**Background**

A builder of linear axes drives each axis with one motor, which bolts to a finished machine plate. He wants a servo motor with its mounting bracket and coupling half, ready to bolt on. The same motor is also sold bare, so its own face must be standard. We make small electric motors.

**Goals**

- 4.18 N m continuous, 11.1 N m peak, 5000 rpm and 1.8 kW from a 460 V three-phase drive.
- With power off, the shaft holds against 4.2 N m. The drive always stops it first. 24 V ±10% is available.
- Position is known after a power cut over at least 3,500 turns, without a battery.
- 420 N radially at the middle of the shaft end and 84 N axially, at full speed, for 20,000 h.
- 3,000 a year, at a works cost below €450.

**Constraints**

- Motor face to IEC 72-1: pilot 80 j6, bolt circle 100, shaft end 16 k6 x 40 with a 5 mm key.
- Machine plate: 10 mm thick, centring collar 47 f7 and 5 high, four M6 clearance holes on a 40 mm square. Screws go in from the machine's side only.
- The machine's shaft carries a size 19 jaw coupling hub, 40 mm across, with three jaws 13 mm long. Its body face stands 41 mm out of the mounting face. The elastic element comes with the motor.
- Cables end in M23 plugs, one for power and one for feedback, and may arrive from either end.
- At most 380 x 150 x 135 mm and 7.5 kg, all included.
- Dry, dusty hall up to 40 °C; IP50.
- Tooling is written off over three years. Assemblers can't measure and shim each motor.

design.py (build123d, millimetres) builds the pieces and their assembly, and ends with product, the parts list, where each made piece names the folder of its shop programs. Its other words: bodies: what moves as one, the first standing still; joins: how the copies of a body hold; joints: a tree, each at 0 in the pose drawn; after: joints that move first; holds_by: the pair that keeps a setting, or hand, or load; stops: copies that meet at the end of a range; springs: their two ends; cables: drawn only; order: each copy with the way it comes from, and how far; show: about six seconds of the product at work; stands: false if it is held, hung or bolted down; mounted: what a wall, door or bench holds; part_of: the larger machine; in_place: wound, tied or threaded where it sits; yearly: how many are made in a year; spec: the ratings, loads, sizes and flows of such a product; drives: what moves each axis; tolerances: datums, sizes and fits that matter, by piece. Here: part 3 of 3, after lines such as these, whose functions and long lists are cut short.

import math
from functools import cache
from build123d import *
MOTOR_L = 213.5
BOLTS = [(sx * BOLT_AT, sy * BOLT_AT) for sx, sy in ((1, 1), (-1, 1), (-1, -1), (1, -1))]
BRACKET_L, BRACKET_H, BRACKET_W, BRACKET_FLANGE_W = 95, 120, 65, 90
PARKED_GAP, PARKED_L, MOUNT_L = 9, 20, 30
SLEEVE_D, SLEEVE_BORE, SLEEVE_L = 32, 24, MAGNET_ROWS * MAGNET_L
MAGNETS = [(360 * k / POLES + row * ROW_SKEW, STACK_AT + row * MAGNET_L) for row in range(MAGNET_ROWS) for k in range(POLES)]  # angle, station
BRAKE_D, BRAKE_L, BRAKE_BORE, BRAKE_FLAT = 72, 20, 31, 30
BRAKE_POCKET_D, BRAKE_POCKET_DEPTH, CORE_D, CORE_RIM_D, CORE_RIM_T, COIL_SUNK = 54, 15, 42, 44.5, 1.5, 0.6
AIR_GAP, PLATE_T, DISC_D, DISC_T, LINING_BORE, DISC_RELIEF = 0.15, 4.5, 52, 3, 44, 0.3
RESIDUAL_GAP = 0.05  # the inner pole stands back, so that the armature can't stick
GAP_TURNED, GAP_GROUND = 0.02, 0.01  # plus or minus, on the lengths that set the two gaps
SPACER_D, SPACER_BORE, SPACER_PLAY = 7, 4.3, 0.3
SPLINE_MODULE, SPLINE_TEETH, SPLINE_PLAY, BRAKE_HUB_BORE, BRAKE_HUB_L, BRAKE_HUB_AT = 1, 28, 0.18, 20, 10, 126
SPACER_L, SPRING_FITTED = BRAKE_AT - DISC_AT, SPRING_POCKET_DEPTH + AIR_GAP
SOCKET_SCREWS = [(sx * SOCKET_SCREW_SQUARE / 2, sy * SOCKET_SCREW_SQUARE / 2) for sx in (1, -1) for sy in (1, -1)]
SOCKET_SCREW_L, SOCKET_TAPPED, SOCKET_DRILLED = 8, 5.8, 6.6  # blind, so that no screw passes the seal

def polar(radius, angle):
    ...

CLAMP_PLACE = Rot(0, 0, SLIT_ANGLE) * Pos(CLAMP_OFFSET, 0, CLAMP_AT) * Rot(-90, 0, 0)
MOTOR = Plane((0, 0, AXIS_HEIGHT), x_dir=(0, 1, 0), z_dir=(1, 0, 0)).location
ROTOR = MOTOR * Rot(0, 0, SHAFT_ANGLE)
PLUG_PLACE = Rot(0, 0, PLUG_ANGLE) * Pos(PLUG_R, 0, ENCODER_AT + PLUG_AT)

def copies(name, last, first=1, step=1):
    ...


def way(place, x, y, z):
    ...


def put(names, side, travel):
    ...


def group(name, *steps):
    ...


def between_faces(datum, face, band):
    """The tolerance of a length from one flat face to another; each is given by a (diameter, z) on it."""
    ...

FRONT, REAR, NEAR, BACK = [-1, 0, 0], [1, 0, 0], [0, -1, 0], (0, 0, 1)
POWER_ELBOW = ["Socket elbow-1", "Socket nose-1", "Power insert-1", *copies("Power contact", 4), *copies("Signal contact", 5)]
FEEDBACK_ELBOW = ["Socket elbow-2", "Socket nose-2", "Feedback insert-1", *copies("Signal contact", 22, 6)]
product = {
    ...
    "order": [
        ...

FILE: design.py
        group("rotor",
              {"put": ["Shaft-1"]}, put("Rotor sleeve-1", REAR, 150),
              *[put(f"Magnet-{k}", way(ROTOR, *polar(1, angle), 0), 10) for k, (angle, _) in enumerate(MAGNETS, 1)],
              {"put": ["Rotor band-1"], "in_place": "wound"}, put("Brake hub-1", REAR, 55),
              group("front end", {"put": ["Front shield-1"]}, put(["Front bearing inner-1", "Front bearing outer-1"], REAR, 25), put("Bore ring-1", REAR, 10), put("Front seal-1", REAR, 15)),
              put("@front end", FRONT, 70), put("Shaft ring-1", FRONT, 50)),
        put("@rotor", FRONT, 180),
        put(copies("Body screw", 4), FRONT, 25),
        group("rear end",
              {"put": ["Rear housing-1"]}, put("Wave spring-1", FRONT, 20), put(["Rear bearing inner-1", "Rear bearing outer-1"], FRONT, 20),
              group("brake",
                    {"put": ["Brake body-1"]}, put("Brake core-1", REAR, 25), put("Lead sleeve-1", REAR, 8), put("Brake coil-1", FRONT, 20), put(copies("Brake spring", 6), FRONT, 15),
                    put("Armature-1", FRONT, 10), put(copies("Brake spacer", 3), FRONT, 12), put("Friction disc-1", FRONT, 10), put("Counterplate-1", FRONT, 10),
                    put(copies("Counterplate screw", 3), FRONT, 25)),
              put("@brake", FRONT, 15), put(copies("Brake screw", 3), REAR, 55), put("Rear seal-1", FRONT, 50),
              put("Lead bush-1", REAR, 45), put("Earth lug-1", REAR, 45), put("Earth washer-1", REAR, 45), put("Earth screw-1", REAR, 50)),
        put("@rear end", REAR, 60),  # the brake is released meanwhile, and a tube through the boss presses on the bearing's inner ring
        put(copies("Body screw", 8, 5), REAR, 45),
        group("encoder", {"put": ["Encoder case-1", "Encoder shaft-1"]}, put("Encoder tether-1", FRONT, 15), put(copies("Case screw", 2), FRONT, 10), put("Encoder plug-1", way(MOTOR * PLUG_PLACE, 0, -1, 0), 10)),
        put("@encoder", REAR, 40),
        put("Encoder screw-1", REAR, 50),
        put(copies("Tether screw", 2), REAR, 40),
        *[step for k, parts in enumerate((POWER_ELBOW, FEEDBACK_ELBOW), 1) for step in (
            group(f"socket {k}", {"put": [f"Socket flange-{k}", *parts]}, put(f"Socket seal-{k}", [0, 1, 0], 8)),
            put(f"@socket {k}", NEAR, 15),
            # The elbow is turned aside for the driver
            *[{"put": [f"Socket screw-{4 * k - 3 + n}"], "path": [[0, -SOCKET_SCREW_L - 0.5, 0], [-3 * x, 0, -0.3 * y]]} for n, (x, y) in enumerate(SOCKET_SCREWS)])],
        put("Cover gasket-1", REAR, 10),
        put("Encoder cover-1", REAR, 12),
        put(copies("Cover screw", 4), REAR, 15),
        put("Key-1", way(ROTOR, 1, 0, 0), 10),
        put("Coupling hub-1", FRONT, 30),
        put("Clamp screw-1", way(ROTOR * CLAMP_PLACE, 0, 0, 1), 25),
        put("Set screw-1", way(ROTOR, 1, 0, 0), 15),
        put("Spider-1", FRONT, 18),
        put("Bracket-1", FRONT, 60),
        *[{"put": [f"Motor screw-{k}"], "path": [[MOUNT_L + 5, 0, 0], [0, *xy]]} for k, xy in enumerate(BOLTS, 1)],
        put(copies("Washer", 4), FRONT, 15),
        put(copies("Lock nut", 4), FRONT, 15),
        *[step for k, side in enumerate(([0, 1, 0], NEAR)) for step in (put(f"Side cover-{k + 1}", side, 15), put(copies("Side screw", 4 * k + 4, 4 * k + 1), side, 15))],
        put(copies("Machine washer", 4), FRONT, 10),
        put(copies("Machine screw", 4), FRONT, 25),
    ],
    "show": [
        {"move": {"brake": AIR_GAP}, "seconds": 0.3},
        {"move": {"shaft": 720}, "seconds": 1.8},
        {"move": {"shaft": 540}, "seconds": 0.8},
        {"move": {"shaft": 0}, "seconds": 1.4},
        {"move": {"brake": 0}, "seconds": 0.3},
        {"move": {"power socket": 180, "feedback socket": 180}, "seconds": 1},
        {"move": {"power socket": 0, "feedback socket": 0}, "seconds": 1},
    ],
    "tolerances": {
        "Friction disc": between_faces((LINING_BORE + 4, 0), (LINING_BORE + 4, DISC_T), GAP_TURNED),
        "Armature": between_faces((DISC_D, 0), (DISC_D, PLATE_T), GAP_GROUND),
        "Brake spacer": between_faces((SPACER_D - 1, 0), (SPACER_D - 1, SPACER_L), GAP_GROUND),
        "Brake body": between_faces((BRAKE_D - 3, 0), (CORE_RIM_D - 1, BRAKE_L - CORE_RIM_T), GAP_TURNED),
        "Brake core": between_faces((CORE_RIM_D - 1, BRAKE_L - CORE_RIM_T), (BRAKE_BORE + 5, RESIDUAL_GAP), GAP_TURNED),
        "Brake hub": {"features": [{"at": [0, 0, BRAKE_HUB_L / 2], "d": BRAKE_HUB_BORE, "size": "H7"}]},
        "Rotor sleeve": {"features": [{"at": [0, 0, SLEEVE_L / 2], "d": SLEEVE_BORE, "size": "H7"}]},
    },
    "stands": False,
    "mounted": ["Bracket-1"],
    "part_of": "linear axis of a machine",
    # Mass: 5.6 kg of motor with brake, and an estimated 0.9 kg of bracket, side covers, coupling half and screws
    "spec": {"grams": 6500, "size": [BRACKET_L + PARKED_GAP + 6 + MOTOR_L, 134, BRACKET_H], "volts": 460, "watts": 1800, "ip": 50,
             "mates": [["Front shield-1", "PCD 100"], ["Bracket-1", "holes 40"]],
             "loads": [{"joint": "shaft", "newton_metres": 11.1}, {"on": "Coupling hub-1", "newtons": 420, "way": [0, 0, -1]}]},
}
